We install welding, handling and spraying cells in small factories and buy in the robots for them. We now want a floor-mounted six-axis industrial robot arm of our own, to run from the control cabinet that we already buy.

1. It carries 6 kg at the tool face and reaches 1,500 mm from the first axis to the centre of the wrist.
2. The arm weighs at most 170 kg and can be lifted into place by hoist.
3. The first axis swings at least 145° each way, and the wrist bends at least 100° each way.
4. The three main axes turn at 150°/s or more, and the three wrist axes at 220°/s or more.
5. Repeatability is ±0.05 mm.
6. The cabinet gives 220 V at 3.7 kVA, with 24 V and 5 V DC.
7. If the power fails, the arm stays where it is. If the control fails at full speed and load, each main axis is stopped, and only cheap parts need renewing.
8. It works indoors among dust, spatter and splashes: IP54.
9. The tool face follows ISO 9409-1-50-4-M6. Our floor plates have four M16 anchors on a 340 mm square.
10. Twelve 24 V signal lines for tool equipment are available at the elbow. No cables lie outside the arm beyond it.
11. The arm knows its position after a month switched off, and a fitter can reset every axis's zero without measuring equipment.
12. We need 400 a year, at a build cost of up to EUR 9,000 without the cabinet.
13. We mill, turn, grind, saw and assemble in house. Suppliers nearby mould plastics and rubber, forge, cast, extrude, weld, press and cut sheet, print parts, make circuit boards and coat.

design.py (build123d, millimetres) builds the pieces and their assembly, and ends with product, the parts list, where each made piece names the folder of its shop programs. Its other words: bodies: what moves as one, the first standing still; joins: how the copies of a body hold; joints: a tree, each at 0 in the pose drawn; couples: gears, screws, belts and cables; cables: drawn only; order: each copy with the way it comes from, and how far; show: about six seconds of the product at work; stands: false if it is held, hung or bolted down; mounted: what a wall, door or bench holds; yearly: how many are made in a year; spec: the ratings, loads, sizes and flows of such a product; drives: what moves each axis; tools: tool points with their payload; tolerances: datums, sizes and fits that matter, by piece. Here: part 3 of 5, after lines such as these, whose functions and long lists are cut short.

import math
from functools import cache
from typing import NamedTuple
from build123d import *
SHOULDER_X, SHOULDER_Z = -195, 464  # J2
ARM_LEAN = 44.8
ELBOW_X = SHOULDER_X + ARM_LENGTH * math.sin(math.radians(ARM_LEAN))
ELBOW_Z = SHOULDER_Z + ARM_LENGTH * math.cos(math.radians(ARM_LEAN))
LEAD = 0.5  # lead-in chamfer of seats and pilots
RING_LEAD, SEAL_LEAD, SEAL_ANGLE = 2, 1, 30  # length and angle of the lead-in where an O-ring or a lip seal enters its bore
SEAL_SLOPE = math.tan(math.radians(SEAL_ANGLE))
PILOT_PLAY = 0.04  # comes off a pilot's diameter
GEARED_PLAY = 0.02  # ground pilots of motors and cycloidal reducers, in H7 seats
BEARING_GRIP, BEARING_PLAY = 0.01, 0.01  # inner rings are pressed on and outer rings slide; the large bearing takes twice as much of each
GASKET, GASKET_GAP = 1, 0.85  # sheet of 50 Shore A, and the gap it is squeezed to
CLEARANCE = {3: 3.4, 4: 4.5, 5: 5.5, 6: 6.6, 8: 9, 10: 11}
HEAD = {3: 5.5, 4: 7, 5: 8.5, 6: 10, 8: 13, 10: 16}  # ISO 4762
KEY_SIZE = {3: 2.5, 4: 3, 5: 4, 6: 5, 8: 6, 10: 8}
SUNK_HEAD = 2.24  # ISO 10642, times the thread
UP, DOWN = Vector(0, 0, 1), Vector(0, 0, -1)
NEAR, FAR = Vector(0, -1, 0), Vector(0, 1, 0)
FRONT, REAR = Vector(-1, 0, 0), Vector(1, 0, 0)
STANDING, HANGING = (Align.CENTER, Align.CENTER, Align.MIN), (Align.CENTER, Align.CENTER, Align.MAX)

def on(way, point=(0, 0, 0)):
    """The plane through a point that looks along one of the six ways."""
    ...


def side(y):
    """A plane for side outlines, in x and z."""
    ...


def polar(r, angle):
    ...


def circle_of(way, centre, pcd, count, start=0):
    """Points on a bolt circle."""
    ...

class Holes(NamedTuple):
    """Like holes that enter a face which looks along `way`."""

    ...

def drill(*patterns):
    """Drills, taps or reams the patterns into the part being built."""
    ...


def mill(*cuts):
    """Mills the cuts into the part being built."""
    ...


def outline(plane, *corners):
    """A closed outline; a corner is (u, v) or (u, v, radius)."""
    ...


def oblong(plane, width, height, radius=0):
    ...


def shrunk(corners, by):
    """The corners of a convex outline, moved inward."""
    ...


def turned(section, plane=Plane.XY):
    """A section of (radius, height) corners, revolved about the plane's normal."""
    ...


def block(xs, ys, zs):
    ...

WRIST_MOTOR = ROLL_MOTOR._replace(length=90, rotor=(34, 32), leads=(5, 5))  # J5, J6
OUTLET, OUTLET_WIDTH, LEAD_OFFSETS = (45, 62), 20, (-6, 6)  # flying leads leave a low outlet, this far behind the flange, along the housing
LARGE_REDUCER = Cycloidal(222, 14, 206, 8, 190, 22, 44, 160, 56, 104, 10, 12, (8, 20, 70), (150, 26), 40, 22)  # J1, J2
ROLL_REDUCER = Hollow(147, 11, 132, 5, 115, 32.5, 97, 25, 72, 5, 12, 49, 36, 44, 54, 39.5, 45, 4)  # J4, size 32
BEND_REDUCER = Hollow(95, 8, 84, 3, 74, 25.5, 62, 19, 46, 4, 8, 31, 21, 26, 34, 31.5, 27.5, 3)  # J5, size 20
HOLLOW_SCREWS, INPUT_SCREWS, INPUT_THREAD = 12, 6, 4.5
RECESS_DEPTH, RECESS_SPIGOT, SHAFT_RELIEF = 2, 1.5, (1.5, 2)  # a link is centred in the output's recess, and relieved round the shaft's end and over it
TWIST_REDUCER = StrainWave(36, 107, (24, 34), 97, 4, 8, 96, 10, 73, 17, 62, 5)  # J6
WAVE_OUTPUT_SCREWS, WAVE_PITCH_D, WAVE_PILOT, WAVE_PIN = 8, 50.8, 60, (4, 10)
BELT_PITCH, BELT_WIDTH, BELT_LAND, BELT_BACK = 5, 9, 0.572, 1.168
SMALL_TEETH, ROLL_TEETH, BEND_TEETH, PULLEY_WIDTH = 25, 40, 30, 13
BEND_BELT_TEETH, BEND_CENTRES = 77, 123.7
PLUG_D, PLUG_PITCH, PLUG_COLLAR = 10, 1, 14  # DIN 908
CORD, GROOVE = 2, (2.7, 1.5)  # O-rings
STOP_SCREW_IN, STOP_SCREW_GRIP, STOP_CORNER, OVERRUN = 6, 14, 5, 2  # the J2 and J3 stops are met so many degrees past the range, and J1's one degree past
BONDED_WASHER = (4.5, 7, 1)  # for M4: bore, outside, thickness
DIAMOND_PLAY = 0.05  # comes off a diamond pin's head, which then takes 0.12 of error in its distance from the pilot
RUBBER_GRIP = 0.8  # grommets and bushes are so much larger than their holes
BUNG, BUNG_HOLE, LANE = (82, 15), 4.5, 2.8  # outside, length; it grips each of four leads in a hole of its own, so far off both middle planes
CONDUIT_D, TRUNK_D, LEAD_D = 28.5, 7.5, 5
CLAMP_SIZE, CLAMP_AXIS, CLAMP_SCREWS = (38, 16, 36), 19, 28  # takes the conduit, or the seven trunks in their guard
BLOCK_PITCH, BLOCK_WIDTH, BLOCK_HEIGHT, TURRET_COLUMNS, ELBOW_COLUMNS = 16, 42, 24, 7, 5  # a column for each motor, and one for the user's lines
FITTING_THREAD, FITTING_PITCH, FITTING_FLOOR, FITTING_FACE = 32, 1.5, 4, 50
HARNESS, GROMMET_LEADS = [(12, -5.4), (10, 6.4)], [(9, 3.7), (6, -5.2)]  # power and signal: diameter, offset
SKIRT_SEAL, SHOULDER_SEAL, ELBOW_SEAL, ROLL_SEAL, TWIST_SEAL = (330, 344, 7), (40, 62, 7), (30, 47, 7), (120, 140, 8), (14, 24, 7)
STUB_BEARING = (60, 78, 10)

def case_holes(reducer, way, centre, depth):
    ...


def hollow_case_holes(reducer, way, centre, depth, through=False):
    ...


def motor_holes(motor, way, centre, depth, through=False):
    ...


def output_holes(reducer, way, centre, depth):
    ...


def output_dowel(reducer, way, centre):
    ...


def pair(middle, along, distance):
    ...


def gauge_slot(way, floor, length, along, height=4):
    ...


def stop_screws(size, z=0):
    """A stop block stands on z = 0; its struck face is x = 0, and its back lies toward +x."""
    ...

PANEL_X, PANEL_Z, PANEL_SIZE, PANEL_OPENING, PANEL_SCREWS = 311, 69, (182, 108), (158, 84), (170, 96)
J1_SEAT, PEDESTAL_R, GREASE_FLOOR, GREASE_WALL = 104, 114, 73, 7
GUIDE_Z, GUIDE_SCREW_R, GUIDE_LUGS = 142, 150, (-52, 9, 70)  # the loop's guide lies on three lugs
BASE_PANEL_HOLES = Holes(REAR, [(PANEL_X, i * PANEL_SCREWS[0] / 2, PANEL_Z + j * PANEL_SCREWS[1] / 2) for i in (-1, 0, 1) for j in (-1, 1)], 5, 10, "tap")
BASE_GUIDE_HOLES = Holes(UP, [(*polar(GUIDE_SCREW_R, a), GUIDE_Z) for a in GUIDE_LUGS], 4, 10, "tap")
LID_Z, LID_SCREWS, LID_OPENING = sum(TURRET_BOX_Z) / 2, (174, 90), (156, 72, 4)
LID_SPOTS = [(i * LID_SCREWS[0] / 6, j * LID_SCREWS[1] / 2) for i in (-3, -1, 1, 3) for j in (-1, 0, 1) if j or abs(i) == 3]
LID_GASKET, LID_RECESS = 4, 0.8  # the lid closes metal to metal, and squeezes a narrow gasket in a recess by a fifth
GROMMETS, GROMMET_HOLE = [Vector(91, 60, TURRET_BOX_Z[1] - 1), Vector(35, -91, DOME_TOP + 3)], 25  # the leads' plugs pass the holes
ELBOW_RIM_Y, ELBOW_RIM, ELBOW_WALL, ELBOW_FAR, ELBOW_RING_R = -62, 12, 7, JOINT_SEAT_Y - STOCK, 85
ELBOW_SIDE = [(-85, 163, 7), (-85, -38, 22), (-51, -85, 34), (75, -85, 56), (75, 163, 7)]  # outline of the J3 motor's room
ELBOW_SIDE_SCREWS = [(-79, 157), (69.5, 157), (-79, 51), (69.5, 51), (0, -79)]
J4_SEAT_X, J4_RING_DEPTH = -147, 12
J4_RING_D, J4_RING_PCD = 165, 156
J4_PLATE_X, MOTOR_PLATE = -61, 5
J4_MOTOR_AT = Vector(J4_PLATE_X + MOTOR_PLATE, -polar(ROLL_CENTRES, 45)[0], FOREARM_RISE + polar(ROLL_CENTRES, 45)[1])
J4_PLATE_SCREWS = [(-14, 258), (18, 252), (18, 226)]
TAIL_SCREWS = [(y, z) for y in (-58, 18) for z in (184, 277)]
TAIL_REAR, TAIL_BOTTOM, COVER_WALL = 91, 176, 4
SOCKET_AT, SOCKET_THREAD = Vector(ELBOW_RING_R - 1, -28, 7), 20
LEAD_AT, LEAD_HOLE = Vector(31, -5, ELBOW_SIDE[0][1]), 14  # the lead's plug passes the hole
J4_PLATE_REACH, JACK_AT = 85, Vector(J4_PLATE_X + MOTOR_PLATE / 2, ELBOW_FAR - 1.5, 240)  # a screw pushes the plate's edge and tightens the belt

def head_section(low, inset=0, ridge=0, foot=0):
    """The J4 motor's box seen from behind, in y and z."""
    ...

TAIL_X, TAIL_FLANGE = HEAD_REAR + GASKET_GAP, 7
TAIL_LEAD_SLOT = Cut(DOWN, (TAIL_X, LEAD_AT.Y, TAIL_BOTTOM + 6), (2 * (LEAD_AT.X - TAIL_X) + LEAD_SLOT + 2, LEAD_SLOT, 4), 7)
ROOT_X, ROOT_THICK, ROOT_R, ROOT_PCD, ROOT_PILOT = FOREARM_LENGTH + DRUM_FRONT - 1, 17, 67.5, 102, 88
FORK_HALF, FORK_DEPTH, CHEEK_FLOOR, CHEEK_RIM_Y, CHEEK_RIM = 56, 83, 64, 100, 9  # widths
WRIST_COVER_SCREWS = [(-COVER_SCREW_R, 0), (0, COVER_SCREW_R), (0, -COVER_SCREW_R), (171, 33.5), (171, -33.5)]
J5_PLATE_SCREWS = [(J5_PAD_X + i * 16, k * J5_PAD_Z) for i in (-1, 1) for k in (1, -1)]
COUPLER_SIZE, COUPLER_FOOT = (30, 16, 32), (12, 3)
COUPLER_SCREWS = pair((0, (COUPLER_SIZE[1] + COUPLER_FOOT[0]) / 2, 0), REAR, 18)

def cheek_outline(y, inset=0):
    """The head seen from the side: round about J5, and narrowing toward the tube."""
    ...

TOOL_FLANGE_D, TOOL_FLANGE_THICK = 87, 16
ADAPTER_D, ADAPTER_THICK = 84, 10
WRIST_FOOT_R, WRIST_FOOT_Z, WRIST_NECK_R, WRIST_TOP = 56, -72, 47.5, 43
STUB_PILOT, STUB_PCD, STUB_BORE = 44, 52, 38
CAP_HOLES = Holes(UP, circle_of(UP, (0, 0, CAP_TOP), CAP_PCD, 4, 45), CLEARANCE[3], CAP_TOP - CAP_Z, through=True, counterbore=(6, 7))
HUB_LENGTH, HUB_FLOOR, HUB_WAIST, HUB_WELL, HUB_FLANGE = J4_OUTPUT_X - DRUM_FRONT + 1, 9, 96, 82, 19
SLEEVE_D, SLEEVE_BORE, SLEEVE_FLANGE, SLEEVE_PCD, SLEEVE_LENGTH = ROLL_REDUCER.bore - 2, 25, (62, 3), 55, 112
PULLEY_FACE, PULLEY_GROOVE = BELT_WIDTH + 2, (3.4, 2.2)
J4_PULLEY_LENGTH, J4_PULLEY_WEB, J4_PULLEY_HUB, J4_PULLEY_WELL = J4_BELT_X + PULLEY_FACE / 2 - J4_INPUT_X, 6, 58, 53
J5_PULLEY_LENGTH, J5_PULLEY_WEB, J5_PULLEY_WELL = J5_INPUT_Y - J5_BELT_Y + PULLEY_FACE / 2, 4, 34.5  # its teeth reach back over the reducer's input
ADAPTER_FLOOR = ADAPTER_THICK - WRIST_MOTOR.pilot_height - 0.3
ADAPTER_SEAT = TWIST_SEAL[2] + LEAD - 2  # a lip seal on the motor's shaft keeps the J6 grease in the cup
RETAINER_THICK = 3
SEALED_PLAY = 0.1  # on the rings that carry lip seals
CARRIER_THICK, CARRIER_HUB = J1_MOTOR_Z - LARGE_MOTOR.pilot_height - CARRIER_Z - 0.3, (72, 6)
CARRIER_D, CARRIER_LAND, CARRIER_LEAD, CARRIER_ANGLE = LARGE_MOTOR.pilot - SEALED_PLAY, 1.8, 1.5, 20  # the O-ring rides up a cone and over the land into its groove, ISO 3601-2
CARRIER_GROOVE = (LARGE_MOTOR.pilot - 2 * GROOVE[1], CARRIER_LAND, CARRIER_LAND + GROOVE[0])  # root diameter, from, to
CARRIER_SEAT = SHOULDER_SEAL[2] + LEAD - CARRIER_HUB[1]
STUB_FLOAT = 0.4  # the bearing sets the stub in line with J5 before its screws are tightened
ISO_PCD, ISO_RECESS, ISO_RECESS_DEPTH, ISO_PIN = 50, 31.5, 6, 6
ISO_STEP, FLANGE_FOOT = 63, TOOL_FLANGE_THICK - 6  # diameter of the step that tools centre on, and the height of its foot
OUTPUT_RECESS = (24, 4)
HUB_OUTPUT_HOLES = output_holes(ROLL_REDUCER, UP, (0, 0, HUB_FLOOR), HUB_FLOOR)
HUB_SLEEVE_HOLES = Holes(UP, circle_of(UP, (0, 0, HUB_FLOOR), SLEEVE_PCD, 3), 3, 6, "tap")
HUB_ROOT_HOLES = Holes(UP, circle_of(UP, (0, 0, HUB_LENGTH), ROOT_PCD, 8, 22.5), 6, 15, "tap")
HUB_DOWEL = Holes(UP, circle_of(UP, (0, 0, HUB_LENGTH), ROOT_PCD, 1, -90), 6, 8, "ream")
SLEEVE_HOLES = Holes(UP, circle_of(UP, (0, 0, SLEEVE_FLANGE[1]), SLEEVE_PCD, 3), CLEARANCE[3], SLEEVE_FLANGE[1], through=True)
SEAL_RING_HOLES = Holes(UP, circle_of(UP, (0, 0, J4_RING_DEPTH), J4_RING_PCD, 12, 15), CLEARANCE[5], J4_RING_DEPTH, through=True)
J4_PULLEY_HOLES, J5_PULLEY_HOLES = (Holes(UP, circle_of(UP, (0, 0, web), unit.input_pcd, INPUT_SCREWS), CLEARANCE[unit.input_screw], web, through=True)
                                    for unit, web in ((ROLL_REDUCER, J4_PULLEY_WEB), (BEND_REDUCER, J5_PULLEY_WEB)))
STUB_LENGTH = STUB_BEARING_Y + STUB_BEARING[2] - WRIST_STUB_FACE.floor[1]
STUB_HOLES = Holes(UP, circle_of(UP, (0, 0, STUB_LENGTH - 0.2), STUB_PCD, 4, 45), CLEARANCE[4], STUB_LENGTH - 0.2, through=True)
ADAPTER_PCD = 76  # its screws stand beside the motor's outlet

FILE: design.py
ADAPTER_HOLES = Holes(UP, circle_of(UP, (0, 0, ADAPTER_THICK), ADAPTER_PCD, 4, 22.5), CLEARANCE[4], ADAPTER_THICK, through=True)
ADAPTER_MOTOR_HOLES = motor_holes(WRIST_MOTOR, UP, (0, 0, ADAPTER_THICK), ADAPTER_THICK, True)
FLANGE_HOLES = Holes(UP, circle_of(UP, (0, 0, TOOL_FLANGE_THICK), TWIST_REDUCER.output_pcd, WAVE_OUTPUT_SCREWS, 22.5), CLEARANCE[5], TOOL_FLANGE_THICK, through=True, counterbore=(9.5, TOOL_FLANGE_THICK - 4.5))  # the heads lie below the step's foot
FLANGE_TOOL_HOLES = Holes(UP, circle_of(UP, (0, 0, TOOL_FLANGE_THICK), ISO_PCD, 4, 45), 6, 10, "tap")
FLANGE_PIN_HOLE = Holes(UP, circle_of(UP, (0, 0, TOOL_FLANGE_THICK), ISO_PCD, 1), ISO_PIN, 8, "ream")
FLANGE_DOWEL_HOLE = Holes(DOWN, circle_of(DOWN, (0, 0, 0), TWIST_REDUCER.output_pcd, 1, 180), WAVE_PIN[0], WAVE_PIN[1] / 2 + 0.5, "ream")
FLANGE_GAUGE_SLOT = gauge_slot(UP, (0, -TOOL_FLANGE_D / 2 - 2, FLANGE_FOOT - 6), 10, FAR, 6)


def lathe_section(*corners):
    """Corners (diameter, z), or (diameter, z, chamfer), as radii with the chamfers cut."""
    points, section = [Vector(c[0] / 2, c[1]) for c in corners], []
    for before, p, after, c in zip(points[-1:] + points, points, points[1:] + points[:1], corners):
        section += [p + (q - p).normalized() * c[2] for q in (before, after)] if len(c) > 2 else [p]
    return [(round(p.X, 4), round(p.Y, 4)) for p in section]


def seal_mouth(d, z):
    """The two corners of a lip seal's lead-in, at the lower end of its seat."""
    return (d, z + SEAL_LEAD), (d + 2 * SEAL_LEAD * SEAL_SLOPE, z)


def pitch_radius(teeth):
    return teeth * BELT_PITCH / (2 * math.pi)


J4_PULLEY_D, J5_PULLEY_D = (round(2 * (pitch_radius(teeth) - BELT_LAND), 1) for teeth in (ROLL_TEETH, BEND_TEETH))
HUB_SPIGOT, HUB_RELIEF = ROLL_REDUCER.recess - PILOT_PLAY, ROLL_REDUCER.shaft + SHAFT_RELIEF[0]
HUB_SECTION = lathe_section(
    (HUB_RELIEF, -RECESS_SPIGOT), (HUB_SPIGOT, -RECESS_SPIGOT, LEAD), (HUB_SPIGOT, 0), (HUB_WAIST, 0, LEAD), (HUB_WAIST, HUB_LENGTH - HUB_FLANGE), (ROLL_SEAL[0], HUB_LENGTH - HUB_FLANGE, LEAD),
    (ROLL_SEAL[0], HUB_LENGTH, 1.5), (ROOT_PILOT - PILOT_PLAY, HUB_LENGTH), (ROOT_PILOT - PILOT_PLAY, HUB_LENGTH + 4, LEAD), (HUB_WELL, HUB_LENGTH + 4, LEAD), (HUB_WELL, HUB_FLOOR),
    (SLEEVE_D, HUB_FLOOR, LEAD), (SLEEVE_D, SHAFT_RELIEF[1]), (HUB_RELIEF, SHAFT_RELIEF[1]))
SLEEVE_SECTION = lathe_section(
    (SLEEVE_BORE, SLEEVE_FLANGE[1] - SLEEVE_LENGTH - 1, 0.6), (SLEEVE_D - 0.1, SLEEVE_FLANGE[1] - SLEEVE_LENGTH - 1, LEAD), (SLEEVE_D - 0.1, 0), (SLEEVE_FLANGE[0], 0),
    (SLEEVE_FLANGE[0], SLEEVE_FLANGE[1], LEAD), (SLEEVE_BORE, SLEEVE_FLANGE[1], 1))
SEAL_RING_SECTION = lathe_section(
    *seal_mouth(ROLL_SEAL[1], 0), (J4_RING_D - SEALED_PLAY, 0, LEAD), (J4_RING_D - SEALED_PLAY, J4_RING_DEPTH, LEAD), (ROLL_SEAL[0] + 3, J4_RING_DEPTH, LEAD), (ROLL_SEAL[0] + 3, ROLL_SEAL[2] + 1), (ROLL_SEAL[1], ROLL_SEAL[2] + 1))
J4_PULLEY_SECTION = lathe_section(
    (ROLL_REDUCER.input_d, -3, LEAD), (J4_PULLEY_HUB, -3, LEAD), (J4_PULLEY_HUB, J4_PULLEY_LENGTH - PULLEY_FACE), (J4_PULLEY_D, J4_PULLEY_LENGTH - PULLEY_FACE), (J4_PULLEY_D, J4_PULLEY_LENGTH),
    (J4_PULLEY_WELL, J4_PULLEY_LENGTH, LEAD), (J4_PULLEY_WELL, J4_PULLEY_WEB), (ROLL_REDUCER.bore, J4_PULLEY_WEB), (ROLL_REDUCER.bore, 0), (ROLL_REDUCER.input_d, 0))
J5_PULLEY_SECTION = lathe_section(
    (BEND_REDUCER.input_d, J5_PULLEY_LENGTH - PULLEY_FACE, LEAD), (J5_PULLEY_D, J5_PULLEY_LENGTH - PULLEY_FACE), (J5_PULLEY_D, J5_PULLEY_LENGTH),
    (J5_PULLEY_WELL, J5_PULLEY_LENGTH, LEAD), (J5_PULLEY_WELL, J5_PULLEY_WEB), (BEND_REDUCER.bore, J5_PULLEY_WEB), (BEND_REDUCER.bore, 0), (BEND_REDUCER.input_d, 0))
CARRIER_SECTION = lathe_section(
    *seal_mouth(SHOULDER_SEAL[1], -CARRIER_HUB[1]), (CARRIER_HUB[0], -CARRIER_HUB[1], LEAD), (CARRIER_HUB[0], 0),
    (CARRIER_D - 2 * CARRIER_LEAD * math.tan(math.radians(CARRIER_ANGLE)), 0), (CARRIER_D, CARRIER_LEAD), (CARRIER_D, CARRIER_THICK, LEAD), (SHOULDER_SEAL[0] + 8, CARRIER_THICK, 1),
    (SHOULDER_SEAL[0] + 8, CARRIER_SEAT), (SHOULDER_SEAL[1], CARRIER_SEAT))
STUB_SECTION = lathe_section(
    (STUB_BORE, -6, 1), (STUB_PILOT - STUB_FLOAT, -6, LEAD), (STUB_PILOT - STUB_FLOAT, 0), (STUB_BEARING[0] + 6, 0), (STUB_BEARING[0] + 6, STUB_LENGTH - STUB_BEARING[2]),
    (STUB_BEARING[0] + 2 * BEARING_GRIP, STUB_LENGTH - STUB_BEARING[2]), (STUB_BEARING[0] + 2 * BEARING_GRIP, STUB_LENGTH - 0.2, LEAD), (STUB_BORE, STUB_LENGTH - 0.2, 1))
ADAPTER_SECTION = lathe_section(
    *seal_mouth(TWIST_SEAL[1], -2), (WAVE_PILOT - PILOT_PLAY, -2, LEAD), (WAVE_PILOT - PILOT_PLAY, 0), (ADAPTER_D - PILOT_PLAY, 0), (ADAPTER_D - PILOT_PLAY, ADAPTER_THICK, LEAD),
    (WRIST_MOTOR.pilot, ADAPTER_THICK, LEAD), (WRIST_MOTOR.pilot, ADAPTER_FLOOR), (TWIST_SEAL[0] + 5, ADAPTER_FLOOR), (TWIST_SEAL[0] + 5, ADAPTER_SEAT), (TWIST_SEAL[1], ADAPTER_SEAT))
FLANGE_SECTION = lathe_section(
    (0, 1 - OUTPUT_RECESS[1]), (OUTPUT_RECESS[0] - PILOT_PLAY, 1 - OUTPUT_RECESS[1], LEAD), (OUTPUT_RECESS[0] - PILOT_PLAY, 0), (TOOL_FLANGE_D, 0, LEAD), (TOOL_FLANGE_D, FLANGE_FOOT, LEAD),
    (ISO_STEP - PILOT_PLAY, FLANGE_FOOT), (ISO_STEP - PILOT_PLAY, TOOL_FLANGE_THICK, LEAD),
    (ISO_RECESS, TOOL_FLANGE_THICK, LEAD), (ISO_RECESS, TOOL_FLANGE_THICK - ISO_RECESS_DEPTH), (0, TOOL_FLANGE_THICK - ISO_RECESS_DEPTH))


def make_j1_seal_carrier():
    with BuildPart() as carrier:
        revolve(outline(Plane.XZ, *CARRIER_SECTION), Axis.Z)
        root, low, high = CARRIER_GROOVE
        revolve(outline(Plane.XZ, *lathe_section((root, low), (CARRIER_D + 1, low), (CARRIER_D + 1, high), (root, high))), Axis.Z, mode=Mode.SUBTRACT)
    return carrier.part


def make_j4_hub():
    with BuildPart() as hub:
        revolve(outline(Plane.XZ, *HUB_SECTION), Axis.Z)
        drill(HUB_OUTPUT_HOLES, HUB_SLEEVE_HOLES, HUB_ROOT_HOLES, HUB_DOWEL)
    return hub.part


def make_j4_cable_sleeve():
    with BuildPart() as sleeve:
        revolve(outline(Plane.XZ, *SLEEVE_SECTION), Axis.Z)
        drill(SLEEVE_HOLES)
    return sleeve.part


def make_j4_seal_ring():
    with BuildPart() as ring:
        revolve(outline(Plane.XZ, *SEAL_RING_SECTION), Axis.Z)
        drill(SEAL_RING_HOLES)
    return ring.part


def groove_root(teeth):
    return pitch_radius(teeth) - BELT_LAND - PULLEY_GROOVE[1]


def belt_grooves(teeth, z):
    """The round-bottomed grooves of a 5M pulley."""
    width, length = PULLEY_GROOVE[0], 4.2
    with BuildSketch(Plane.XY.offset(z)) as grooves:
        with PolarLocations(groove_root(teeth) + length / 2, teeth):
            SlotOverall(length, width)
    return grooves.sketch


def make_j4_pulley():
    with BuildPart() as pulley:
        revolve(outline(Plane.XZ, *J4_PULLEY_SECTION), Axis.Z)
        extrude(belt_grooves(ROLL_TEETH, J4_PULLEY_LENGTH - PULLEY_FACE), PULLEY_FACE, mode=Mode.SUBTRACT)
        drill(J4_PULLEY_HOLES)
    return pulley.part


def make_j5_pulley():
    """It has no flanges, so the belt slides on."""
    with BuildPart() as pulley:
        revolve(outline(Plane.XZ, *J5_PULLEY_SECTION), Axis.Z)
        extrude(belt_grooves(BEND_TEETH, J5_PULLEY_LENGTH - PULLEY_FACE), PULLEY_FACE, mode=Mode.SUBTRACT)
        drill(J5_PULLEY_HOLES)
    return pulley.part


def make_j5_stub():
    with BuildPart() as stub:
        revolve(outline(Plane.XZ, *STUB_SECTION), Axis.Z)
        drill(STUB_HOLES)
    return stub.part


def make_j6_motor_adapter():
    with BuildPart() as adapter:
        revolve(outline(Plane.XZ, *ADAPTER_SECTION), Axis.Z)
        drill(ADAPTER_HOLES, ADAPTER_MOTOR_HOLES)
    return adapter.part


def make_tool_flange():
    with BuildPart() as flange:
        revolve(outline(Plane.XZ, *FLANGE_SECTION), Axis.Z)
        drill(FLANGE_HOLES, FLANGE_TOOL_HOLES, FLANGE_PIN_HOLE, FLANGE_DOWEL_HOLE)
        mill(FLANGE_GAUGE_SLOT)
    return flange.part


# ---------------------------------------------------------------- plates and gaskets, flat on z = 0
class Bulkhead(NamedTuple):
    """A heavy-duty rectangular connector's housing with one side lever; it stands upright on the connector plate."""

    x: float
    length: float
    screws: tuple
    cutout: tuple
    lever: int  # the side that it lies on
    contacts: tuple
    pins: bool


PANEL_THICK, LID_THICK, LID_SIZE, SLOT_TRAVEL = 4, 3, (186, 102), 4
SOCKET_WIDTH, SOCKET_HEIGHT, SOCKET_FLANGE, SOCKET_BACK = 43, 29, 4, 16
POWER_SOCKET = Bulkhead(-44, 93, (32, 83), (35, 65), -1, (3, 9), True)  # housing size 10B
SIGNAL_SOCKET = Bulkhead(8, 80, (32, 70), (35, 52), 1, (5, 7), False)  # housing size 6B
SOCKETS = (POWER_SOCKET, SIGNAL_SOCKET)
HOLDER_AT, HOLDER_D, HOLDER_SCREWS = (66, 26), 20, 32
GUIDE_THICK, GUIDE_RING_R, GUIDE_SHELF_R, GUIDE_SHELF = 8, PEDESTAL_R + 4, GUIDE_SCREW_R + 8, (-62, 80)
BOARD_INLET, BOARD_OUTLET = (-6, 17), (-5, -15)  # pin 1 of each plug
BOARD_AT, BOARD_SIZE, BOARD_SCREWS, BOARD_THICK, STANDOFF = (56, -15), (42, 48), (34, 40), 1.6, 10


def corners_of(centre, size):
    return [(centre[0] + i * size[0] / 2, centre[1] + j * size[1] / 2) for i in (-1, 1) for j in (-1, 1)]


def flat(way, holes, centre=(0, 0, 0)):
    """Where a pattern's holes lie on a plate that is put on that face."""
    return [tuple(on(way, centre).to_local_coords(Vector(p)))[:2] for p in holes.mouths]


PANEL_SOCKET_HOLES = Holes(UP, [(*p, PANEL_THICK) for s in SOCKETS for p in corners_of((s.x, 0), s.screws)], 4, PANEL_THICK, "tap", True)
PANEL_HOLDER_HOLES = Holes(UP, pair((*HOLDER_AT, PANEL_THICK), FAR, HOLDER_SCREWS), 3, PANEL_THICK, "tap", True)
PANEL_BOARD_HOLES = Holes(UP, [(*p, PANEL_THICK) for p in corners_of(BOARD_AT, BOARD_SCREWS)], 3, PANEL_THICK, "tap", True)
PANEL_EARTH_HOLE = Holes(UP, [(35.5, 14, PANEL_THICK)], 4, PANEL_THICK, "tap", True)
LID_HOLES, LID_SINK = [(*p, LID_THICK) for p in LID_SPOTS], 9
GUIDE_HOLES = Holes(UP, [(*p, GUIDE_THICK) for p in flat(UP, BASE_GUIDE_HOLES)], CLEARANCE[4], GUIDE_THICK, through=True)
PLATE_MOTOR_HOLES = motor_holes(WRIST_MOTOR, UP, (0, 0, MOTOR_PLATE), MOTOR_PLATE, True)
J4_PLATE_SLOTS = [(y - J4_MOTOR_AT.Y, z - J4_MOTOR_AT.Z) for y, z in J4_PLATE_SCREWS]
J5_PLATE_SLOTS = [(x - BEND_CENTRES, z) for x, z in J5_PLATE_SCREWS]


def holed(shape, spots, d, *openings):
    """A flat outline with its screw holes and openings."""
    with BuildSketch() as plate:
        add(shape)
        for opening in openings:
            add(opening, mode=Mode.SUBTRACT)
        with Locations(*spots):
            Circle(d / 2, mode=Mode.SUBTRACT)
    return plate.sketch


def panel_blank():
    with BuildPart() as plate:
        with BuildSketch():
            add(holed(oblong(Plane.XY, *PANEL_SIZE, 8), flat(REAR, BASE_PANEL_HOLES, (0, 0, PANEL_Z)), CLEARANCE[5]))
            for socket in SOCKETS:
                with Locations((socket.x, 0)):
                    RectangleRounded(*socket.cutout, 2, mode=Mode.SUBTRACT)
            with Locations(HOLDER_AT):
                Circle(HOLDER_D / 2 + 0.5, mode=Mode.SUBTRACT)
        extrude(amount=PANEL_THICK)
    return plate.part


def make_connector_plate():
    with BuildPart() as plate:
        add(panel_blank())
        drill(PANEL_SOCKET_HOLES, PANEL_HOLDER_HOLES, PANEL_BOARD_HOLES, PANEL_EARTH_HOLE)
    return plate.part


def lid_blank():
    with BuildPart() as lid:
        extrude(oblong(Plane.XY, *LID_SIZE, 3), LID_THICK)
    return lid.part


def make_turret_box_lid():
    with BuildPart() as lid:
        add(lid_blank())
        with Locations(*LID_HOLES):
            CounterSinkHole(CLEARANCE[4] / 2, LID_SINK / 2, counter_sink_angle=90)
    return lid.part


def guide_blank():
    """The ring keeps the trunks off the pedestal and its screws, and their upper run slides on the shelf; their bend rolls in the open sector."""
    first, last = GUIDE_SHELF
    with BuildPart() as guide:
        with BuildSketch() as plan:
            with BuildLine():
                shelf = CenterArc((0, 0), GUIDE_SHELF_R, first, last - first)
                ring = CenterArc((0, 0), GUIDE_RING_R, last, 360 + first - last)
                Line(shelf @ 1, ring @ 0)
                Line(ring @ 1, shelf @ 0)
            make_face()
            fillet(plan.vertices(), 12)
            Circle(LARGE_REDUCER.body / 2 + 0.5, mode=Mode.SUBTRACT)
        extrude(amount=GUIDE_THICK)
    return guide.part


def make_j1_cable_guide():
    with BuildPart() as guide:
        add(guide_blank())
        with Locations(*GUIDE_HOLES.mouths):
            CounterSinkHole(CLEARANCE[4] / 2, LID_SINK / 2, counter_sink_angle=90)
    return guide.part


def motor_plate_blank(corners, slots, screw, angle):
    with BuildPart() as plate:
        with BuildSketch():
            add(outline(Plane.XY, *corners))
            Circle(WRIST_MOTOR.pilot / 2 + 0.15, mode=Mode.SUBTRACT)
            with Locations(*slots):  # the belt is tightened along these
                SlotCenterToCenter(SLOT_TRAVEL, CLEARANCE[screw], rotation=angle, mode=Mode.SUBTRACT)
        extrude(amount=MOTOR_PLATE)
    return plate.part


def j4_plate_blank():
    return motor_plate_blank([(-31, -31, 4), (32, -31, 4), (60, -15, 4), (J4_PLATE_REACH, -15, 4), (J4_PLATE_REACH, 33, 4), (-31, 33, 4)], J4_PLATE_SLOTS, 5, -45)


def j5_plate_blank():
    return motor_plate_blank([(-55, -44, 5), (-7, -44, 5), (-7, -32, 2), (32, -32, 5), (32, 32, 5), (-7, 32, 2), (-7, 44, 5), (-55, 44, 5), (-55, 28, 3), (-36, 20, 3), (-36, -20, 3), (-55, -28, 3)], J5_PLATE_SLOTS, 4, 0)


def make_j4_motor_plate():
    with BuildPart() as plate:
        add(j4_plate_blank())
        drill(PLATE_MOTOR_HOLES)
    return plate.part


def make_j5_motor_plate():
    with BuildPart() as plate:
        add(j5_plate_blank())
        drill(PLATE_MOTOR_HOLES)
    return plate.part


def make_j5_bearing_retainer():
    with BuildPart() as retainer:
        with BuildSketch():
            Circle(STUB_BEARING[0] / 2 + 3)
            Circle(STUB_BORE / 2 + 1.5, mode=Mode.SUBTRACT)
            with Locations(*flat(UP, STUB_HOLES)):
                Circle(CLEARANCE[4] / 2, mode=Mode.SUBTRACT)
        extrude(amount=RETAINER_THICK)
    return retainer.part


def gasket(shape, opening, spots, screw, ear=0):
    with BuildPart() as seal:
        with BuildSketch():
            add(shape)
            add(opening, mode=Mode.SUBTRACT)
            with Locations(*spots):
                if ear:
                    Circle(ear)
                Circle(CLEARANCE[screw] / 2, mode=Mode.SUBTRACT)
            add(shape, mode=Mode.INTERSECT)
        extrude(amount=GASKET)
    return seal.part


def make_connector_plate_gasket():
    return gasket(oblong(Plane.XY, *PANEL_SIZE, 8), oblong(Plane.XY, PANEL_OPENING[0] + 1, PANEL_OPENING[1] + 1, 6), flat(REAR, BASE_PANEL_HOLES, (0, 0, PANEL_Z)), 5)


def make_turret_lid_gasket():
    with BuildPart() as seal:
        with BuildSketch():
            for grown, mode in ((LID_GASKET + 0.5, Mode.ADD), (0.5, Mode.SUBTRACT)):
                RectangleRounded(LID_OPENING[0] + 2 * grown, LID_OPENING[1] + 2 * grown, LID_OPENING[2] + grown, mode=mode)
        extrude(amount=GASKET)
    return seal.part


def make_side_cover_gasket():
    return gasket(outline(Plane.XY, *shrunk(ELBOW_SIDE, 0.5)), outline(Plane.XY, *shrunk(ELBOW_SIDE, ELBOW_RIM)), ELBOW_SIDE_SCREWS, 4)


def make_rear_cover_gasket():
    return gasket(outline(Plane.XY, *head_section(TAIL_BOTTOM, 0.3, foot=15)), outline(Plane.XY, *head_section(TAIL_BOTTOM, 6, foot=15)), TAIL_SCREWS, 4, 7)


def make_wrist_cover_gasket():
    outer, inner = (Plane.XZ.to_local_coords(cheek_outline(0, inset).face()) for inset in (0.2, CHEEK_RIM))
    return gasket(outer, inner, WRIST_COVER_SCREWS, 3, 5)


def make_wrist_cap_gasket():
    return gasket(Face(Wire.make_circle(WRIST_NECK_R - 0.5)), Face(Wire.make_circle(26)), flat(UP, CAP_HOLES), 3)


def make_battery_board():
    with BuildPart() as board:
        extrude(holed(oblong(Plane.XY, *BOARD_SIZE, 2), corners_of((0, 0), BOARD_SCREWS), 3.2), BOARD_THICK)
    return board.part


# ---------------------------------------------------------------- bought parts, to their outer sizes
GAP = 0.3  # between the fixed and the turning parts of a unit
MOTOR_PLUGS = {23: (29, 15), 17: (26, 19)}  # J1 and J2, thread: diameter, height


def tube(bore, outer, z0, z1):
    return turned([(bore / 2, z0), (outer / 2, z0), (outer / 2, z1), (bore / 2, z1)])


def face_groove(radius, z):
    return tube(2 * radius - GROOVE[0], 2 * radius + GROOVE[0], z - GROOVE[1], z)


def hub_keyway(shaft, key, z0, z1):
    return block((0, shaft / 2 + key[1] / 2 - 0.2), (-key[0] / 2, key[0] / 2), (z0, z1))


@cache
def make_screw(d, length):
    """ISO 4762."""
    with BuildPart() as screw:
        revolve(outline(Plane.XZ, *lathe_section((0, -length), (d, -length, min(0.12 * d, 0.6)), (d, 0), (HEAD[d], 0), (HEAD[d], d, d / 10), (0, d))), Axis.Z)
        with BuildSketch(Plane.XY.offset(d)):
            RegularPolygon(KEY_SIZE[d] / 2, 6, major_radius=False)
        extrude(amount=-0.55 * d, mode=Mode.SUBTRACT)
    return screw.part


def make_sunk_screw(d, length):
    """ISO 10642."""
    return socketed([(0, -length), (d, -length, 0.4), (d, -0.62 * d), (SUNK_HEAD * d, 0), (0, 0)], 0, 2.5, 1.8)


@cache
def make_set_screw(d, length):
    """ISO 4026."""
    with BuildPart() as screw:
        revolve(outline(Plane.XZ, *lathe_section((0, -length), (d, -length, 0.48), (d, 0), (0, 0))), Axis.Z)
        with BuildSketch():
            RegularPolygon(d / 4, 6, major_radius=False)
        extrude(amount=-2, mode=Mode.SUBTRACT)
    return screw.part


@cache
def make_dowel(d, length):
    return turned(lathe_section((0, 0), (d, 0, d / 10), (d, length, d / 10), (0, length)))


@cache
def make_diamond_pin(d, length):
    """Its upper half is relieved toward the pilot, along x, so that it only clocks."""
    with BuildPart() as pin:
        head = d - DIAMOND_PLAY
        revolve(outline(Plane.XZ, *lathe_section((0, 0), (d, 0, d / 10), (d, length / 2), (head, length / 2), (head, length, d / 10), (0, length))), Axis.Z)
        with BuildSketch(Plane.XY.offset(length / 2)):
            Circle(d)
            Polygon((0.36 * d, 0), (0, 0.68 * d), (-0.36 * d, 0), (0, -0.68 * d), align=None, mode=Mode.SUBTRACT)
        extrude(amount=length / 2, mode=Mode.SUBTRACT)
    return pin.part


@cache
def make_key(width, height, length):
    """DIN 6885 A."""
    with BuildPart() as key:
        with BuildSketch():
            SlotOverall(length, width)
        extrude(amount=height)
        chamfer(key.faces().sort_by(Axis.Z)[0].edges() + key.faces().sort_by(Axis.Z)[-1].edges(), 0.3)
    return key.part


@cache
def make_o_ring(bore):
    with BuildPart() as ring:
        Torus((bore + CORD) / 2, CORD / 2)
    return ring.part


@cache
def make_lip_seal(d, outer, width):
    """DIN 3760 A: the air side lies on z = 0."""
    r, h = d / 2, (outer - d) / 2
    shell = [(0.93, 0), (1, 0.1), (1, 0.9), (0.93, 1), (0.76, 1), (0.72, 0.95), (0.72, 0.28)]
    lip = [(0.3, 0.28), (0.25, 0.42), (0.3, 0.56), (0.3, 0.76), (0.36, 0.8), (0.36, 0.88), (0.3, 0.95), (0.23, 0.95), (0, 0.72), (0.205, 0.28), (0.22, 0)]
    return turned([*[(r + a * h, b * width) for a, b in shell], *[(r + a * width, b * width) for a, b in lip]])


def make_inner_ring(bore, outer, width):
    return tube(bore, bore + 0.32 * (outer - bore), 0, width)


def make_outer_ring(bore, outer, width):
    """With its balls and seals."""
    inner, ring = bore + 0.32 * (outer - bore) + 0.1, outer - 0.32 * (outer - bore)
    return turned(lathe_section((inner, 0.3), (ring, 0.3), (ring, 0), (outer, 0), (outer, width), (ring, width), (ring, width - 0.3), (inner, width - 0.3)))


def motor_sockets(m):
    """Power and encoder socket: the way each looks, where its face lies, its thread, and the plug's diameter and height."""
    if m.leads:
        return []
    return [(REAR, Vector(115, 0, -82), 23, *MOTOR_PLUGS[23]), (Vector(m.encoder_way), Vector(m.encoder_way) * 57 + DOWN * 181, 17, *MOTOR_PLUGS[17])]


def outlet_height(m):
    return max(m.leads) + 2


def socket_holes(m):
    return [Holes(way, [p], thread, 5.5, "tap", True, fine=1) for way, p, thread, _, _ in motor_sockets(m)]


def key_place(m):
    """The floor of the keyway in the motor's shaft."""
    return Plane((m.shaft / 2 - m.key[1] / 2 - 0.5, 0, m.shaft_length - 3 - m.key[2] / 2), UP, REAR).location


def rotor_section(m, gap):
    d, length = m.rotor
    back, front, tail = -m.flange - 10 - length, -m.flange - 10, -m.length - m.encoder[1] / 2
    brake = (back - 8 + (back + m.length < 25) * 4, back - 12 + (back + m.length < 25) * 5)
    r = m.shaft / 2 + 1
    steps = [(0, tail - gap), (r * 0.6 + gap, tail - gap), (r * 0.6 + gap, brake[1] - gap), (d * 0.45 + gap, brake[1] - gap), (d * 0.45 + gap, brake[0] + gap), (r + gap, brake[0] + gap)]
    return [*steps, (r + gap, back - gap), (d / 2 + gap, back - gap), (d / 2 + gap, front + gap), (r + gap / 6, front + gap), (r + gap / 6, m.pilot_height), (0, m.pilot_height)]

@cache
def make_motor_stator(m):
    half, (cap, cap_length) = m.frame / 2, m.encoder
    with BuildPart() as motor:
        with BuildSketch():  # flange
            Rectangle(m.frame, m.frame)
            Circle(m.corner / 2, mode=Mode.INTERSECT)
            with PolarLocations(m.pcd / 2, 4, 45):
                Circle(CLEARANCE[m.screw] / 2, mode=Mode.SUBTRACT)
        extrude(amount=-m.flange)
        with BuildSketch(Plane.XY.offset(-m.flange)):  # housing, notched for the screws
            Rectangle(m.frame, m.frame)
            with GridLocations(m.frame, m.frame, 2, 2):
                RectangleRounded(2 * m.notch, 2 * m.notch, m.notch * 0.45, mode=Mode.SUBTRACT)
        extrude(amount=m.flange - m.length)
        with BuildSketch(Plane.XY.offset(-m.length)):  # encoder
            Rectangle(cap, cap)
            chamfer(vertices(), cap / 7 if cap < m.frame / 2 else cap / 4.5)
        extrude(amount=4 - cap_length)
        add([turned([(0, 0), (cap / 2 - 1, 0), (cap / 2 - 1, cap_length, 2), (0, cap_length)], on(DOWN, (0, 0, -m.length))), tube(0, m.pilot - GEARED_PLAY, 0, m.pilot_height)])
        if m.leads:
            with BuildSketch(on(REAR, (half, 0, -sum(OUTLET) / 2))):
                RectangleRounded(OUTLET_WIDTH, OUTLET[1] - OUTLET[0], 1)
            extrude(amount=outlet_height(m))
        else:
            ribs = [block((half - 3, half + 1), (k * y - 1.5, k * y + 1.5), (8 - m.length, -m.flange - 22)) for y in (22, 28, 34, 40, 46) for k in (1, -1)]
            ribs += [block((cap / 2 - 2, cap / 2 + 1), (k * y - 1, k * y + 1), (-m.length - cap_length + 8, -m.length - 18)) for y in (12, 17, 22) for k in (1, -1)]
            add([rib.rotate(Axis.Z, a) for rib in ribs for a in (0, 90, 180, 270)], mode=Mode.SUBTRACT)
            with Locations(*[(*polar(82, a + k * 12), -m.length) for a, k in ((20, 1), (110, 1), (200, 1), (290, 1))]):  # tie screws
                Cylinder(4, 6, align=HANGING)
            (_, power, *_), (way, signal, *_) = motor_sockets(m)
            extrude(outline(side(0), (half - 4, -101), (power.X, -99), (power.X, -66), (half - 4, -50)), 17, both=True)
            extrude(oblong(on(way, signal), 30, 34, 2), -25)
            drill(*socket_holes(m))
        if m.frame > 60:
            add(face_groove(m.pilot / 2 + 2.5, 0), mode=Mode.SUBTRACT)
        add(turned(rotor_section(m, GAP)), mode=Mode.SUBTRACT)
    return motor.part


def shaft_end_hole(m):
    return Holes(UP, [(0, 0, m.shaft_length)], m.end_screw, 3 * m.end_screw, "tap")


@cache
def make_motor_rotor(m):
    with BuildPart() as rotor:
        revolve(outline(Plane.XZ, *rotor_section(m, 0)), Axis.Z)
        add(turned(lathe_section((0, 0), (m.shaft - 0.01, 0), (m.shaft - 0.01, m.shaft_length, LEAD), (0, m.shaft_length))))
        with BuildSketch(Plane(key_place(m))):
            SlotOverall(m.key[2], m.key[0])
        extrude(amount=m.key[1], mode=Mode.SUBTRACT)
        drill(shaft_end_hole(m)._replace(depth=2.6 * m.end_screw))
    return rotor.part


@cache
def make_motor_plug(thread):
    d, height = MOTOR_PLUGS[thread]
    with BuildPart() as plug:
        revolve(outline(Plane.XZ, *lathe_section((0, -4), (thread, -4, 0.4), (thread, 0), (d, 0), (d, height, 1), (0, height))), Axis.Z)
    return plug.part


def carrier_section(c, gap):
    """The output carrier's outside, with the waist that the pin ring runs in."""
    (rear_d, rear), waist = c.carrier, c.carrier[0] / 2 - 9
    return [(rear_d / 2 + gap, -rear), (rear_d / 2 + gap, gap - 4), (waist + gap, gap - 4), (waist + gap, c.flange + 6 - gap), (c.output_d / 2 + gap, c.flange + 6 - gap), (c.output_d / 2 + gap, c.output)]


def cycloidal_threads(c):
    return Holes(UP, circle_of(UP, (0, 0, c.output), c.output_pcd, c.output_count, 180 / c.output_count), c.output_screw, 2 * c.output_screw, "tap")


@cache
def make_cycloidal_case(c):
    r = (c.body - GEARED_PLAY) / 2
    with BuildPart() as case:
        revolve(outline(Plane.XZ, *lathe_section((0, -c.back), (2 * r, -c.back, LEAD), (2 * r, 0), (c.flange_d, 0, LEAD), (c.flange_d, c.flange, LEAD), (2 * r, c.flange), (2 * r, c.front, LEAD), (0, c.front))), Axis.Z)
        add([turned([(0, -c.carrier[1]), *carrier_section(c, GAP), (0, c.output)]), tube(c.body - 2 * GROOVE[1], c.body + 2, -c.back / 2 - GROOVE[0] / 2, -c.back / 2 + GROOVE[0] / 2)], mode=Mode.SUBTRACT)
        drill(case_holes(c, UP, (0, 0, c.flange), c.flange)._replace(d=CLEARANCE[c.screw], kind="drill", through=True))
    return case.part


@cache
def make_cycloidal_output(c):
    well, floor = c.output_pcd / 2 - c.output_screw, c.output - 19
    planet = (well - c.pinion / 2 - 1.5) / 2
    with BuildPart() as output:
        *outside, (r, top) = carrier_section(c, 0)
        revolve(outline(Plane.XZ, (c.hub / 2 + 3, -c.carrier[1]), *outside[:-1], (r - GEARED_PLAY / 2, outside[-1][1]), (r - GEARED_PLAY / 2, top - LEAD), (r - LEAD, top), (well, top), (well, floor),
                        (c.pinion / 2 + 2, floor), (c.pinion / 2 + 2, 6), (c.hub / 2 + 3, 6)), Axis.Z)
        with Locations((0, 0, floor)):  # three spur wheels on their crankshafts
            with PolarLocations(c.pinion / 2 + 0.5 + planet, 3, 90):
                Cylinder(planet / 2, 17, align=STANDING)
                with Locations((0, 0, 9)):
                    Cylinder(planet, 9)
        add(face_groove(r - 3, top), mode=Mode.SUBTRACT)
        drill(cycloidal_threads(c), output_dowel(c, UP, (0, 0, top))._replace(depth=c.dowel[1] / 2, through=True))
    return output.part


def gear_screw_seat(m):
    return m.shaft_length + 16


@cache
def make_input_gear(c, m, reach):
    """It comes with the reducer, bored for the motor; its origin is the motor's flange."""
    start, shoulder = m.pilot_height + 2, m.shaft_length + 8
    with BuildPart() as gear:
        revolve(outline(Plane.XZ, *lathe_section(
            (m.shaft, start, LEAD), (c.hub, start), (c.hub, shoulder, 2), (c.pinion - 2, shoulder), (c.pinion - 2, reach - 6), (c.pinion, reach - 6), (c.pinion, reach + 6, 1), (HEAD[m.end_screw] + 0.6, reach + 6),
            (HEAD[m.end_screw] + 0.6, gear_screw_seat(m)), (CLEARANCE[m.end_screw], gear_screw_seat(m)), (CLEARANCE[m.end_screw], m.shaft_length), (m.shaft, m.shaft_length))), Axis.Z)
        add(hub_keyway(m.shaft, m.key, start, m.shaft_length), mode=Mode.SUBTRACT)
    return gear.part


def roller_ring(w, gap):
    """The output's outside with the vee of its crossed rollers."""
    r, z = w.output_d / 2 + gap, -w.output + 3
    return [(r, -w.output - gap), (r, z - 2), (r + 2, z), (r, z + 2), (r, 0)]


def wave_threads(w):
    return Holes(UP, circle_of(UP, (0, 0, 0), w.output_pcd, WAVE_OUTPUT_SCREWS, 22.5), w.output_screw, min(2 * w.output_screw + 1, w.output), "tap", True)


ADAPTER_THREADS = Holes(DOWN, circle_of(DOWN, (0, 0, -TWIST_REDUCER.length), ADAPTER_PCD, 4, 22.5), 4, 8, "tap")
J6_CASE_HOLES = Holes(UP, circle_of(UP, (0, 0, -TWIST_REDUCER.nose), TWIST_REDUCER.pcd, TWIST_REDUCER.count, 22.5), CLEARANCE[4], TWIST_REDUCER.length - TWIST_REDUCER.nose, through=True, counterbore=(7.8, 18))


def make_wave_case(w):
    front, rear = w.flange
    spline, back = WAVE_PITCH_D / 2 + GAP, -w.length
    neck = [(w.flange_d / 2, -rear), (w.flange_d / 2 - 2, -rear), (w.flange_d / 2 - 2, back)]
    with BuildPart() as case:
        revolve(outline(Plane.XZ, (WAVE_PILOT / 2, back), (WAVE_PILOT / 2, back + 2.5), (spline, back + 2.5), (spline, back + 11), (spline + 1.2, back + 11), (spline + 1.2, -w.output - GAP),
                        *roller_ring(w, GAP)[:-1], (w.output_d / 2 + GAP, -w.nose), (w.body / 2 - 0.02, -w.nose), (w.body / 2 - 0.02, -front), (w.flange_d / 2, -front), *neck), Axis.Z)
        drill(J6_CASE_HOLES, ADAPTER_THREADS)
    return case.part


def make_wave_output(w):
    """The output ring with the flexspline's cup."""
    cup, lip = WAVE_PITCH_D / 2, 3 - w.length
    pocket, floor = 13, -6
    recess = [(OUTPUT_RECESS[0] / 2, 0), (OUTPUT_RECESS[0] / 2, -OUTPUT_RECESS[1]), (0, -OUTPUT_RECESS[1])]
    with BuildPart() as output:
        revolve(outline(Plane.XZ, (0, floor), (pocket, floor), (pocket, -w.output), (cup - 0.7, -w.output), (cup - 0.7, lip), (cup, lip), (cup, -w.output),
                        *[(r - 0.02, z) for r, z in roller_ring(w, 0)], *recess), Axis.Z)
        drill(wave_threads(w))
        drill(Holes(UP, FLANGE_DOWEL_HOLE.mouths, WAVE_PIN[0], WAVE_PIN[1] / 2, "ream", True))
    return output.part


J6_SHAFT_END = WRIST_MOTOR.shaft_length - ADAPTER_THICK - TWIST_REDUCER.length


def make_wave_generator(w):
    """The hub is closed, and an end screw holds it on the motor's shaft."""
    back, bore, cam = 3 - w.length, WRIST_MOTOR.shaft, WAVE_PITCH_D - 1.4 - 2 * GAP
    end = J6_SHAFT_END
    nose = [(23, end + 3), (CLEARANCE[5], end + 3), (CLEARANCE[5], end), (bore, end)]
    with BuildPart() as generator:
        revolve(outline(Plane.XZ, *lathe_section((bore, back), (cam, back, 0.5), (cam, back + 7, 0.5), (23, back + 7), *nose)), Axis.Z)
        add(hub_keyway(bore, WRIST_MOTOR.key, back, end), mode=Mode.SUBTRACT)
    return generator.part


def hollow_output_threads(h):
    return output_holes(h, UP, (0, 0, h.output), 1.5 * h.output_screw)._replace(d=h.output_screw, kind="tap", through=False)


def hollow_input_threads(h):
    return Holes(DOWN, circle_of(DOWN, (0, 0, -h.input), h.input_pcd, INPUT_SCREWS), h.input_screw, INPUT_THREAD, "tap", True)


def make_hollow_wave_case(h):
    body, top, bore, well = h.body - PILOT_PLAY, h.output - 1, h.shaft + 3 * GAP, h.output_d + 3 * GAP
    with BuildPart() as case:
        revolve(outline(Plane.XZ, *lathe_section(
            (bore, -h.back), (body, -h.back, 0.8), (body, 0), (h.flange_d, 0), (h.flange_d, h.flange), (body, h.flange), (body, top, 0.8), (well, top), (well, 2), (bore, 2))), Axis.Z)
        drill(hollow_case_holes(h, UP, (0, 0, h.flange), h.flange, True)._replace(d=h.screw + 0.5, kind="drill"))
    return case.part


def make_hollow_wave_output(h):
    bore, floor = h.shaft + 3 * GAP, h.output - RECESS_DEPTH
    with BuildPart() as output:
        revolve(outline(Plane.XZ, *lathe_section((bore, 2 + GAP), (h.output_d, 2 + GAP, LEAD), (h.output_d, h.output, LEAD), (h.recess, h.output), (h.recess, floor), (bore, floor))), Axis.Z)
        drill(hollow_output_threads(h))
    return output.part


def make_hollow_wave_input(h):
    d, shoulder, top = h.input_d - PILOT_PLAY, -h.back - 0.4, h.output + 1
    with BuildPart() as shaft:
        revolve(outline(Plane.XZ, *lathe_section((h.bore, -h.input), (d, -h.input), (d, shoulder), (h.shaft, shoulder), (h.shaft, top, LEAD), (h.bore, top, LEAD))), Axis.Z)
        drill(hollow_input_threads(h))
    return shaft.part


KEY_TOP = key_place(WRIST_MOTOR).position.X + WRIST_MOTOR.key[1]
PULLEY_SET_HOLE = Holes(REAR, [(pitch_radius(SMALL_TEETH), 0, 0)], 4, pitch_radius(SMALL_TEETH) - KEY_TOP - 0.3, "tap", True)


def make_small_pulley():
    """Its middle is on z = 0, and a set screw bears on the key."""
    tips, half, inner = 2 * (pitch_radius(SMALL_TEETH) - BELT_LAND), PULLEY_WIDTH / 2, PULLEY_FACE / 2
    with BuildPart() as pulley:
        rim = [(tips, inner), (44, inner), (44, half)]
        revolve(outline(Plane.XZ, *lathe_section((WRIST_MOTOR.shaft, -half), *[(d, -z) for d, z in rim[::-1]], *rim, (WRIST_MOTOR.shaft, half))), Axis.Z)
        extrude(belt_grooves(SMALL_TEETH, -inner), 2 * inner, mode=Mode.SUBTRACT)
        add(hub_keyway(WRIST_MOTOR.shaft, WRIST_MOTOR.key, -half, half), mode=Mode.SUBTRACT)
        drill(PULLEY_SET_HOLE)
    return pulley.part


BELT_TOOTH = [(-1.6, 0), (-1.3, 1.1), (-0.55, 1.9), (0.55, 1.9), (1.3, 1.1), (1.6, 0)]


def belt_point(first, second, centres, s, height):
    """The point s along the belt, clockwise from the far side of the first pulley, and a height outside its pitch line; the second pulley lies on +x."""
    r1, r2 = pitch_radius(first), pitch_radius(second)
    a = math.asin((r1 - r2) / centres)
    run, wrap1, wrap2 = centres * math.cos(a), r1 * (math.pi / 2 + a), r2 * (math.pi - 2 * a)
    s %= 2 * run + 2 * wrap1 + wrap2
    if s > run + wrap1 + wrap2 / 2:
        x, y = belt_point(first, second, centres, 2 * run + 2 * wrap1 + wrap2 - s, height)
        return x, -y
    if s < wrap1:
        return polar(r1 + height, 180 - math.degrees(s / r1))
    if s < wrap1 + run:
        return (r1 + height) * math.sin(a) + (s - wrap1) * math.cos(a), (r1 + height) * math.cos(a) - (s - wrap1) * math.sin(a)
    x, y = polar(r2 + height, 90 - math.degrees(a + (s - wrap1 - run) / r2))
    return centres + x, y


def make_belt(first, second, centres, teeth):
    a = math.degrees(math.asin((pitch_radius(first) - pitch_radius(second)) / centres))
    r1, r2 = pitch_radius(first) + BELT_BACK, pitch_radius(second) + BELT_BACK
    (x1, y1), (x2, y2) = polar(r1, 90 - a), polar(r2, 90 - a)
    with BuildPart() as belt:
        with BuildSketch(Plane.XY.offset(-BELT_WIDTH / 2)):
            with BuildLine():
                ThreePointArc((x1, -y1), (-r1, 0), (x1, y1))
                Line((x1, y1), (centres + x2, y2))
                ThreePointArc((centres + x2, y2), (centres + r2, 0), (centres + x2, -y2))
                Line((centres + x2, -y2), (x1, -y1))
            make_face()
            Polygon(*[belt_point(first, second, centres, k * BELT_PITCH + u, 0.05 - BELT_LAND - depth) for k in range(teeth) for u, depth in BELT_TOOTH][::-1], align=None, mode=Mode.SUBTRACT)
        extrude(amount=BELT_WIDTH)
    return belt.part


def socketed(section, z, across, depth):
    with BuildPart() as part:
        revolve(outline(Plane.XZ, *lathe_section(*section)), Axis.Z)
        with BuildSketch(Plane.XY.offset(z)):
            RegularPolygon(across / 2, 6, major_radius=False)
        extrude(amount=-depth, mode=Mode.SUBTRACT)
    return part.part


def make_grease_plug():
    return socketed([(0, -8), (PLUG_D, -8, 0.7), (PLUG_D, 0), (PLUG_COLLAR, 0), (PLUG_COLLAR, 3, 0.5), (0, 3)], 3, 5, 5)


def stop_holes(size):
    return Holes(UP, stop_screws(size, size[2]), CLEARANCE[4], size[2], through=True, counterbore=(7.5, size[2] - STOP_SCREW_GRIP))


def make_stop_block(size):
    """Hard polyurethane; its steel face and its two bushes are drawn as one body with it"""
    with BuildPart() as stop:
        Box(*size, align=(Align.MIN, Align.CENTER, Align.MIN))
        fillet(stop.edges().filter_by(Axis.Z).group_by(Axis.X)[-1], STOP_CORNER)
        drill(stop_holes(size))
    return stop.part


def make_nut():
    """ISO 4032 M4."""
    with BuildPart() as nut:
        with BuildSketch():
            RegularPolygon(3.5, 6, major_radius=False)
            Circle(2, mode=Mode.SUBTRACT)
        extrude(amount=3.2)
    return nut.part


CLAMP_THREADS = Holes(DOWN, pair((0, 0, 0), REAR, CLAMP_SCREWS), 4, 8.5, "tap")
FITTING_HEIGHT, SOCKET_LENGTH = 26, 24
STUB_GROMMET = 10


def make_cable_clamp():
    """The cables run through along y."""
    with BuildPart() as clamp:
        Box(*CLAMP_SIZE, align=STANDING)
        chamfer(clamp.edges().filter_by(Axis.Y).group_by(Axis.Z)[-1], 7)
        with Locations(Location((0, 0, CLAMP_AXIS), (90, 0, 0))):
            Cylinder(CONDUIT_D / 2, CLAMP_SIZE[1], mode=Mode.SUBTRACT)
        drill(CLAMP_THREADS)
    return clamp.part


def make_connector_block(columns, threads):
    """A row of power plugs and a row of signal plugs look to +z."""
    with BuildPart() as body:
        Box(columns * BLOCK_PITCH, BLOCK_WIDTH, BLOCK_HEIGHT, align=STANDING)
        fillet(body.edges().filter_by(Axis.Z), 2)
        with BuildSketch(Plane.XY.offset(BLOCK_HEIGHT)):  # between its keyed plugs
            Rectangle(columns * BLOCK_PITCH, 0.8)
            with GridLocations(BLOCK_PITCH, 1, columns - 1, 1):
                Rectangle(0.8, BLOCK_WIDTH)
        extrude(amount=-6, mode=Mode.SUBTRACT)
        drill(threads)
    return body.part


def make_lead_coupler():
    """It stands on z = 0, and the leads enter its ends."""
    (length, width, _), (foot, thick) = COUPLER_SIZE, COUPLER_FOOT
    with BuildPart() as coupler:
        Box(*COUPLER_SIZE, align=STANDING)
        fillet(coupler.edges().filter_by(Axis.X).group_by(Axis.Z)[-1], 3)
        extrude(holed(oblong(Plane((0, foot / 2, 0)), length, width + foot), COUPLER_SCREWS, CLEARANCE[3]), thick)
    return coupler.part


def make_conduit_fitting():
    """Its two halves close round the finished harness; they are drawn as one body with their sealing insert"""
    with BuildPart() as fitting:
        revolve(outline(Plane.XZ, *lathe_section((0, -11), (FITTING_THREAD, -11, 1), (FITTING_THREAD, 0), (CONDUIT_D + 9, 0), (CONDUIT_D + 9, FITTING_HEIGHT, 2),
                                                 (CONDUIT_D + 0.5, FITTING_HEIGHT, 1), (CONDUIT_D + 0.5, FITTING_FLOOR), (0, FITTING_FLOOR))), Axis.Z)
        with BuildSketch():
            RegularPolygon(20.5, 6, major_radius=False)
            Circle(CONDUIT_D / 2 + 2, mode=Mode.SUBTRACT)
        extrude(amount=7)
        for d, x in HARNESS:
            with Locations((x, 0)):
                Hole(d / 2)
    return fitting.part


def make_user_socket():
    return turned(lathe_section((0, -10), (SOCKET_THREAD, -10, 1), (SOCKET_THREAD, 0), (23, 0), (29, SOCKET_LENGTH, 1), (22, SOCKET_LENGTH), (20, 10), (0, 10)))


def make_grommet():
    with BuildPart() as grommet:
        revolve(outline(Plane.XZ, *lathe_section((0, -7), (GROMMET_HOLE + RUBBER_GRIP, -7, 1), (GROMMET_HOLE + RUBBER_GRIP, 0), (GROMMET_HOLE + 4, 0), (GROMMET_HOLE + 4, 2, 1), (0, 2))), Axis.Z)
        for d, x in GROMMET_LEADS:
            with Locations((x, 0)):
                Hole(d / 2)
    return grommet.part


def make_lead_bush():
    return turned(lathe_section((LEAD_D, -4), (LEAD_HOLE + RUBBER_GRIP, -4, 0.8), (LEAD_HOLE + RUBBER_GRIP, 0), (LEAD_D, 0)))


def make_slot_grommet():
    """Its origin is the lead's hole, on the cover's underside; the lead slips in through a slit in its flat end."""
    (length, width, corner), front, lip = TAIL_LEAD_SLOT.size, TAIL_X - LEAD_AT.X, 1.2
    with BuildPart() as grommet:
        for z, thick, over in ((-lip, lip, 1.5), (0, COVER_WALL + 0.7, RUBBER_GRIP / 4), (COVER_WALL + 0.7, lip, 1.5)):
            end, half = front + length / 2 + over, width / 2 + over
            extrude(outline(Plane.XY.offset(z), (front, -half), (end, -half, corner + over), (end, half, corner + over), (front, half)), thick)
        Hole(LEAD_D / 2)
    return grommet.part


def make_stub_grommet():
    with BuildPart() as grommet:
        revolve(outline(Plane.XZ, *lathe_section((0, 0), (STUB_BORE + RUBBER_GRIP, 0, 1), (STUB_BORE + RUBBER_GRIP, STUB_GROMMET, 1), (0, STUB_GROMMET))), Axis.Z)
        with Locations(*[(x, 0) for x in LEAD_OFFSETS]):
            Hole(LEAD_D / 2)
    return grommet.part


def make_cable_bung():
    with BuildPart() as bung:
        Cylinder(BUNG[0] / 2, BUNG[1], align=STANDING)
        with GridLocations(2 * LANE, 2 * LANE, 2, 2):
            Hole(BUNG_HOLE / 2)
    return bung.part


def make_bonded_washer():
    bore, outer, thick = BONDED_WASHER
    return tube(bore, outer, 0, thick)


def make_panel_socket(s):
    """The power inlet has pins and the signal socket has sleeves, in housings of two sizes, so the cabinet's leads cannot be crossed."""
    (width, length), floor = s.cutout, SOCKET_HEIGHT - 12
    with BuildPart() as socket:
        extrude(holed(oblong(Plane.XY, SOCKET_WIDTH, s.length, 4), corners_of((0, 0), s.screws), CLEARANCE[4]), SOCKET_FLANGE)
        extrude(oblong(Plane.XY, SOCKET_WIDTH, length + 8, 4), SOCKET_HEIGHT)
        extrude(oblong(Plane.XY, width - 1, length - 1, 2), -SOCKET_BACK)
        with BuildSketch(Plane.XY.offset(floor)):  # the locking lever's handle, lying open
            with Locations((s.lever * (SOCKET_WIDTH / 2 + 7), 0)):
                RectangleRounded(24, length, 3)
                Rectangle(14, length - 6, mode=Mode.SUBTRACT)
        extrude(amount=8)
        extrude(oblong(Plane.XY.offset(floor), width, length, 2), SOCKET_HEIGHT - floor, mode=Mode.SUBTRACT)
        with Locations((0, 0, floor)):
            with GridLocations(6.5, 6.5, *s.contacts):
                Cylinder(1.25, 14, mode=Mode.ADD if s.pins else Mode.SUBTRACT)
    return socket.part


TERMINAL_THICK, TERMINAL_LENGTH = 1, 16


def make_ring_terminal():
    with BuildPart() as terminal:
        with BuildSketch():
            Circle(4)
            Rectangle(TERMINAL_LENGTH, 4, align=(Align.MIN, Align.CENTER))
            Circle(2.15, mode=Mode.SUBTRACT)
        extrude(amount=TERMINAL_THICK)
        add(turned([(0, 0), (2.2, 0), (2.2, 8), (0, 8)], on(FRONT, (TERMINAL_LENGTH, 0, 2.4))))
    return terminal.part


def make_battery_holder():
    with BuildPart() as holder:
        with BuildSketch():
            SlotOverall(HOLDER_SCREWS + 9, HOLDER_D + 4)
            with GridLocations(HOLDER_SCREWS, 1, 2, 1):
                Circle(CLEARANCE[3] / 2, mode=Mode.SUBTRACT)
        extrude(amount=3)
        add(tube(0, HOLDER_D, -52, 8))
        add([tube(0, 14.7, -48.5, 8), tube(0, 17, 1, 8)], mode=Mode.SUBTRACT)
    return holder.part


def make_battery_cap():
    return turned(lathe_section((0, 1.8), (17, 1.8, 0.5), (17, 8), (HOLDER_D + 1, 8), (HOLDER_D + 1, 15, 1), (0, 15)))


def make_cell():
    return turned(lathe_section((0, 0), (14.3, 0, 0.4), (14.3, 49.1, 0.4), (5.1, 49.1), (5.1, 50.3), (0, 50.3)))


STANDOFF_THREAD = Holes(UP, [(0, 0, STANDOFF)], 3, 6, "tap")


def make_standoff():
    with BuildPart() as standoff:
        with BuildSketch():
            RegularPolygon(2.75, 6, major_radius=False)
        extrude(amount=STANDOFF)
        Cylinder(1.5, 4, align=HANGING)
        drill(STANDOFF_THREAD)
    return standoff.part


# ---------------------------------------------------------------- where each piece goes, in the order of assembly
FLOOR = Location()
ARM = Pos(SHOULDER_X, 0, SHOULDER_Z) * Rot(0, ARM_LEAN - 90, 0)
ELBOW = Pos(ELBOW_X, 0, ELBOW_Z)
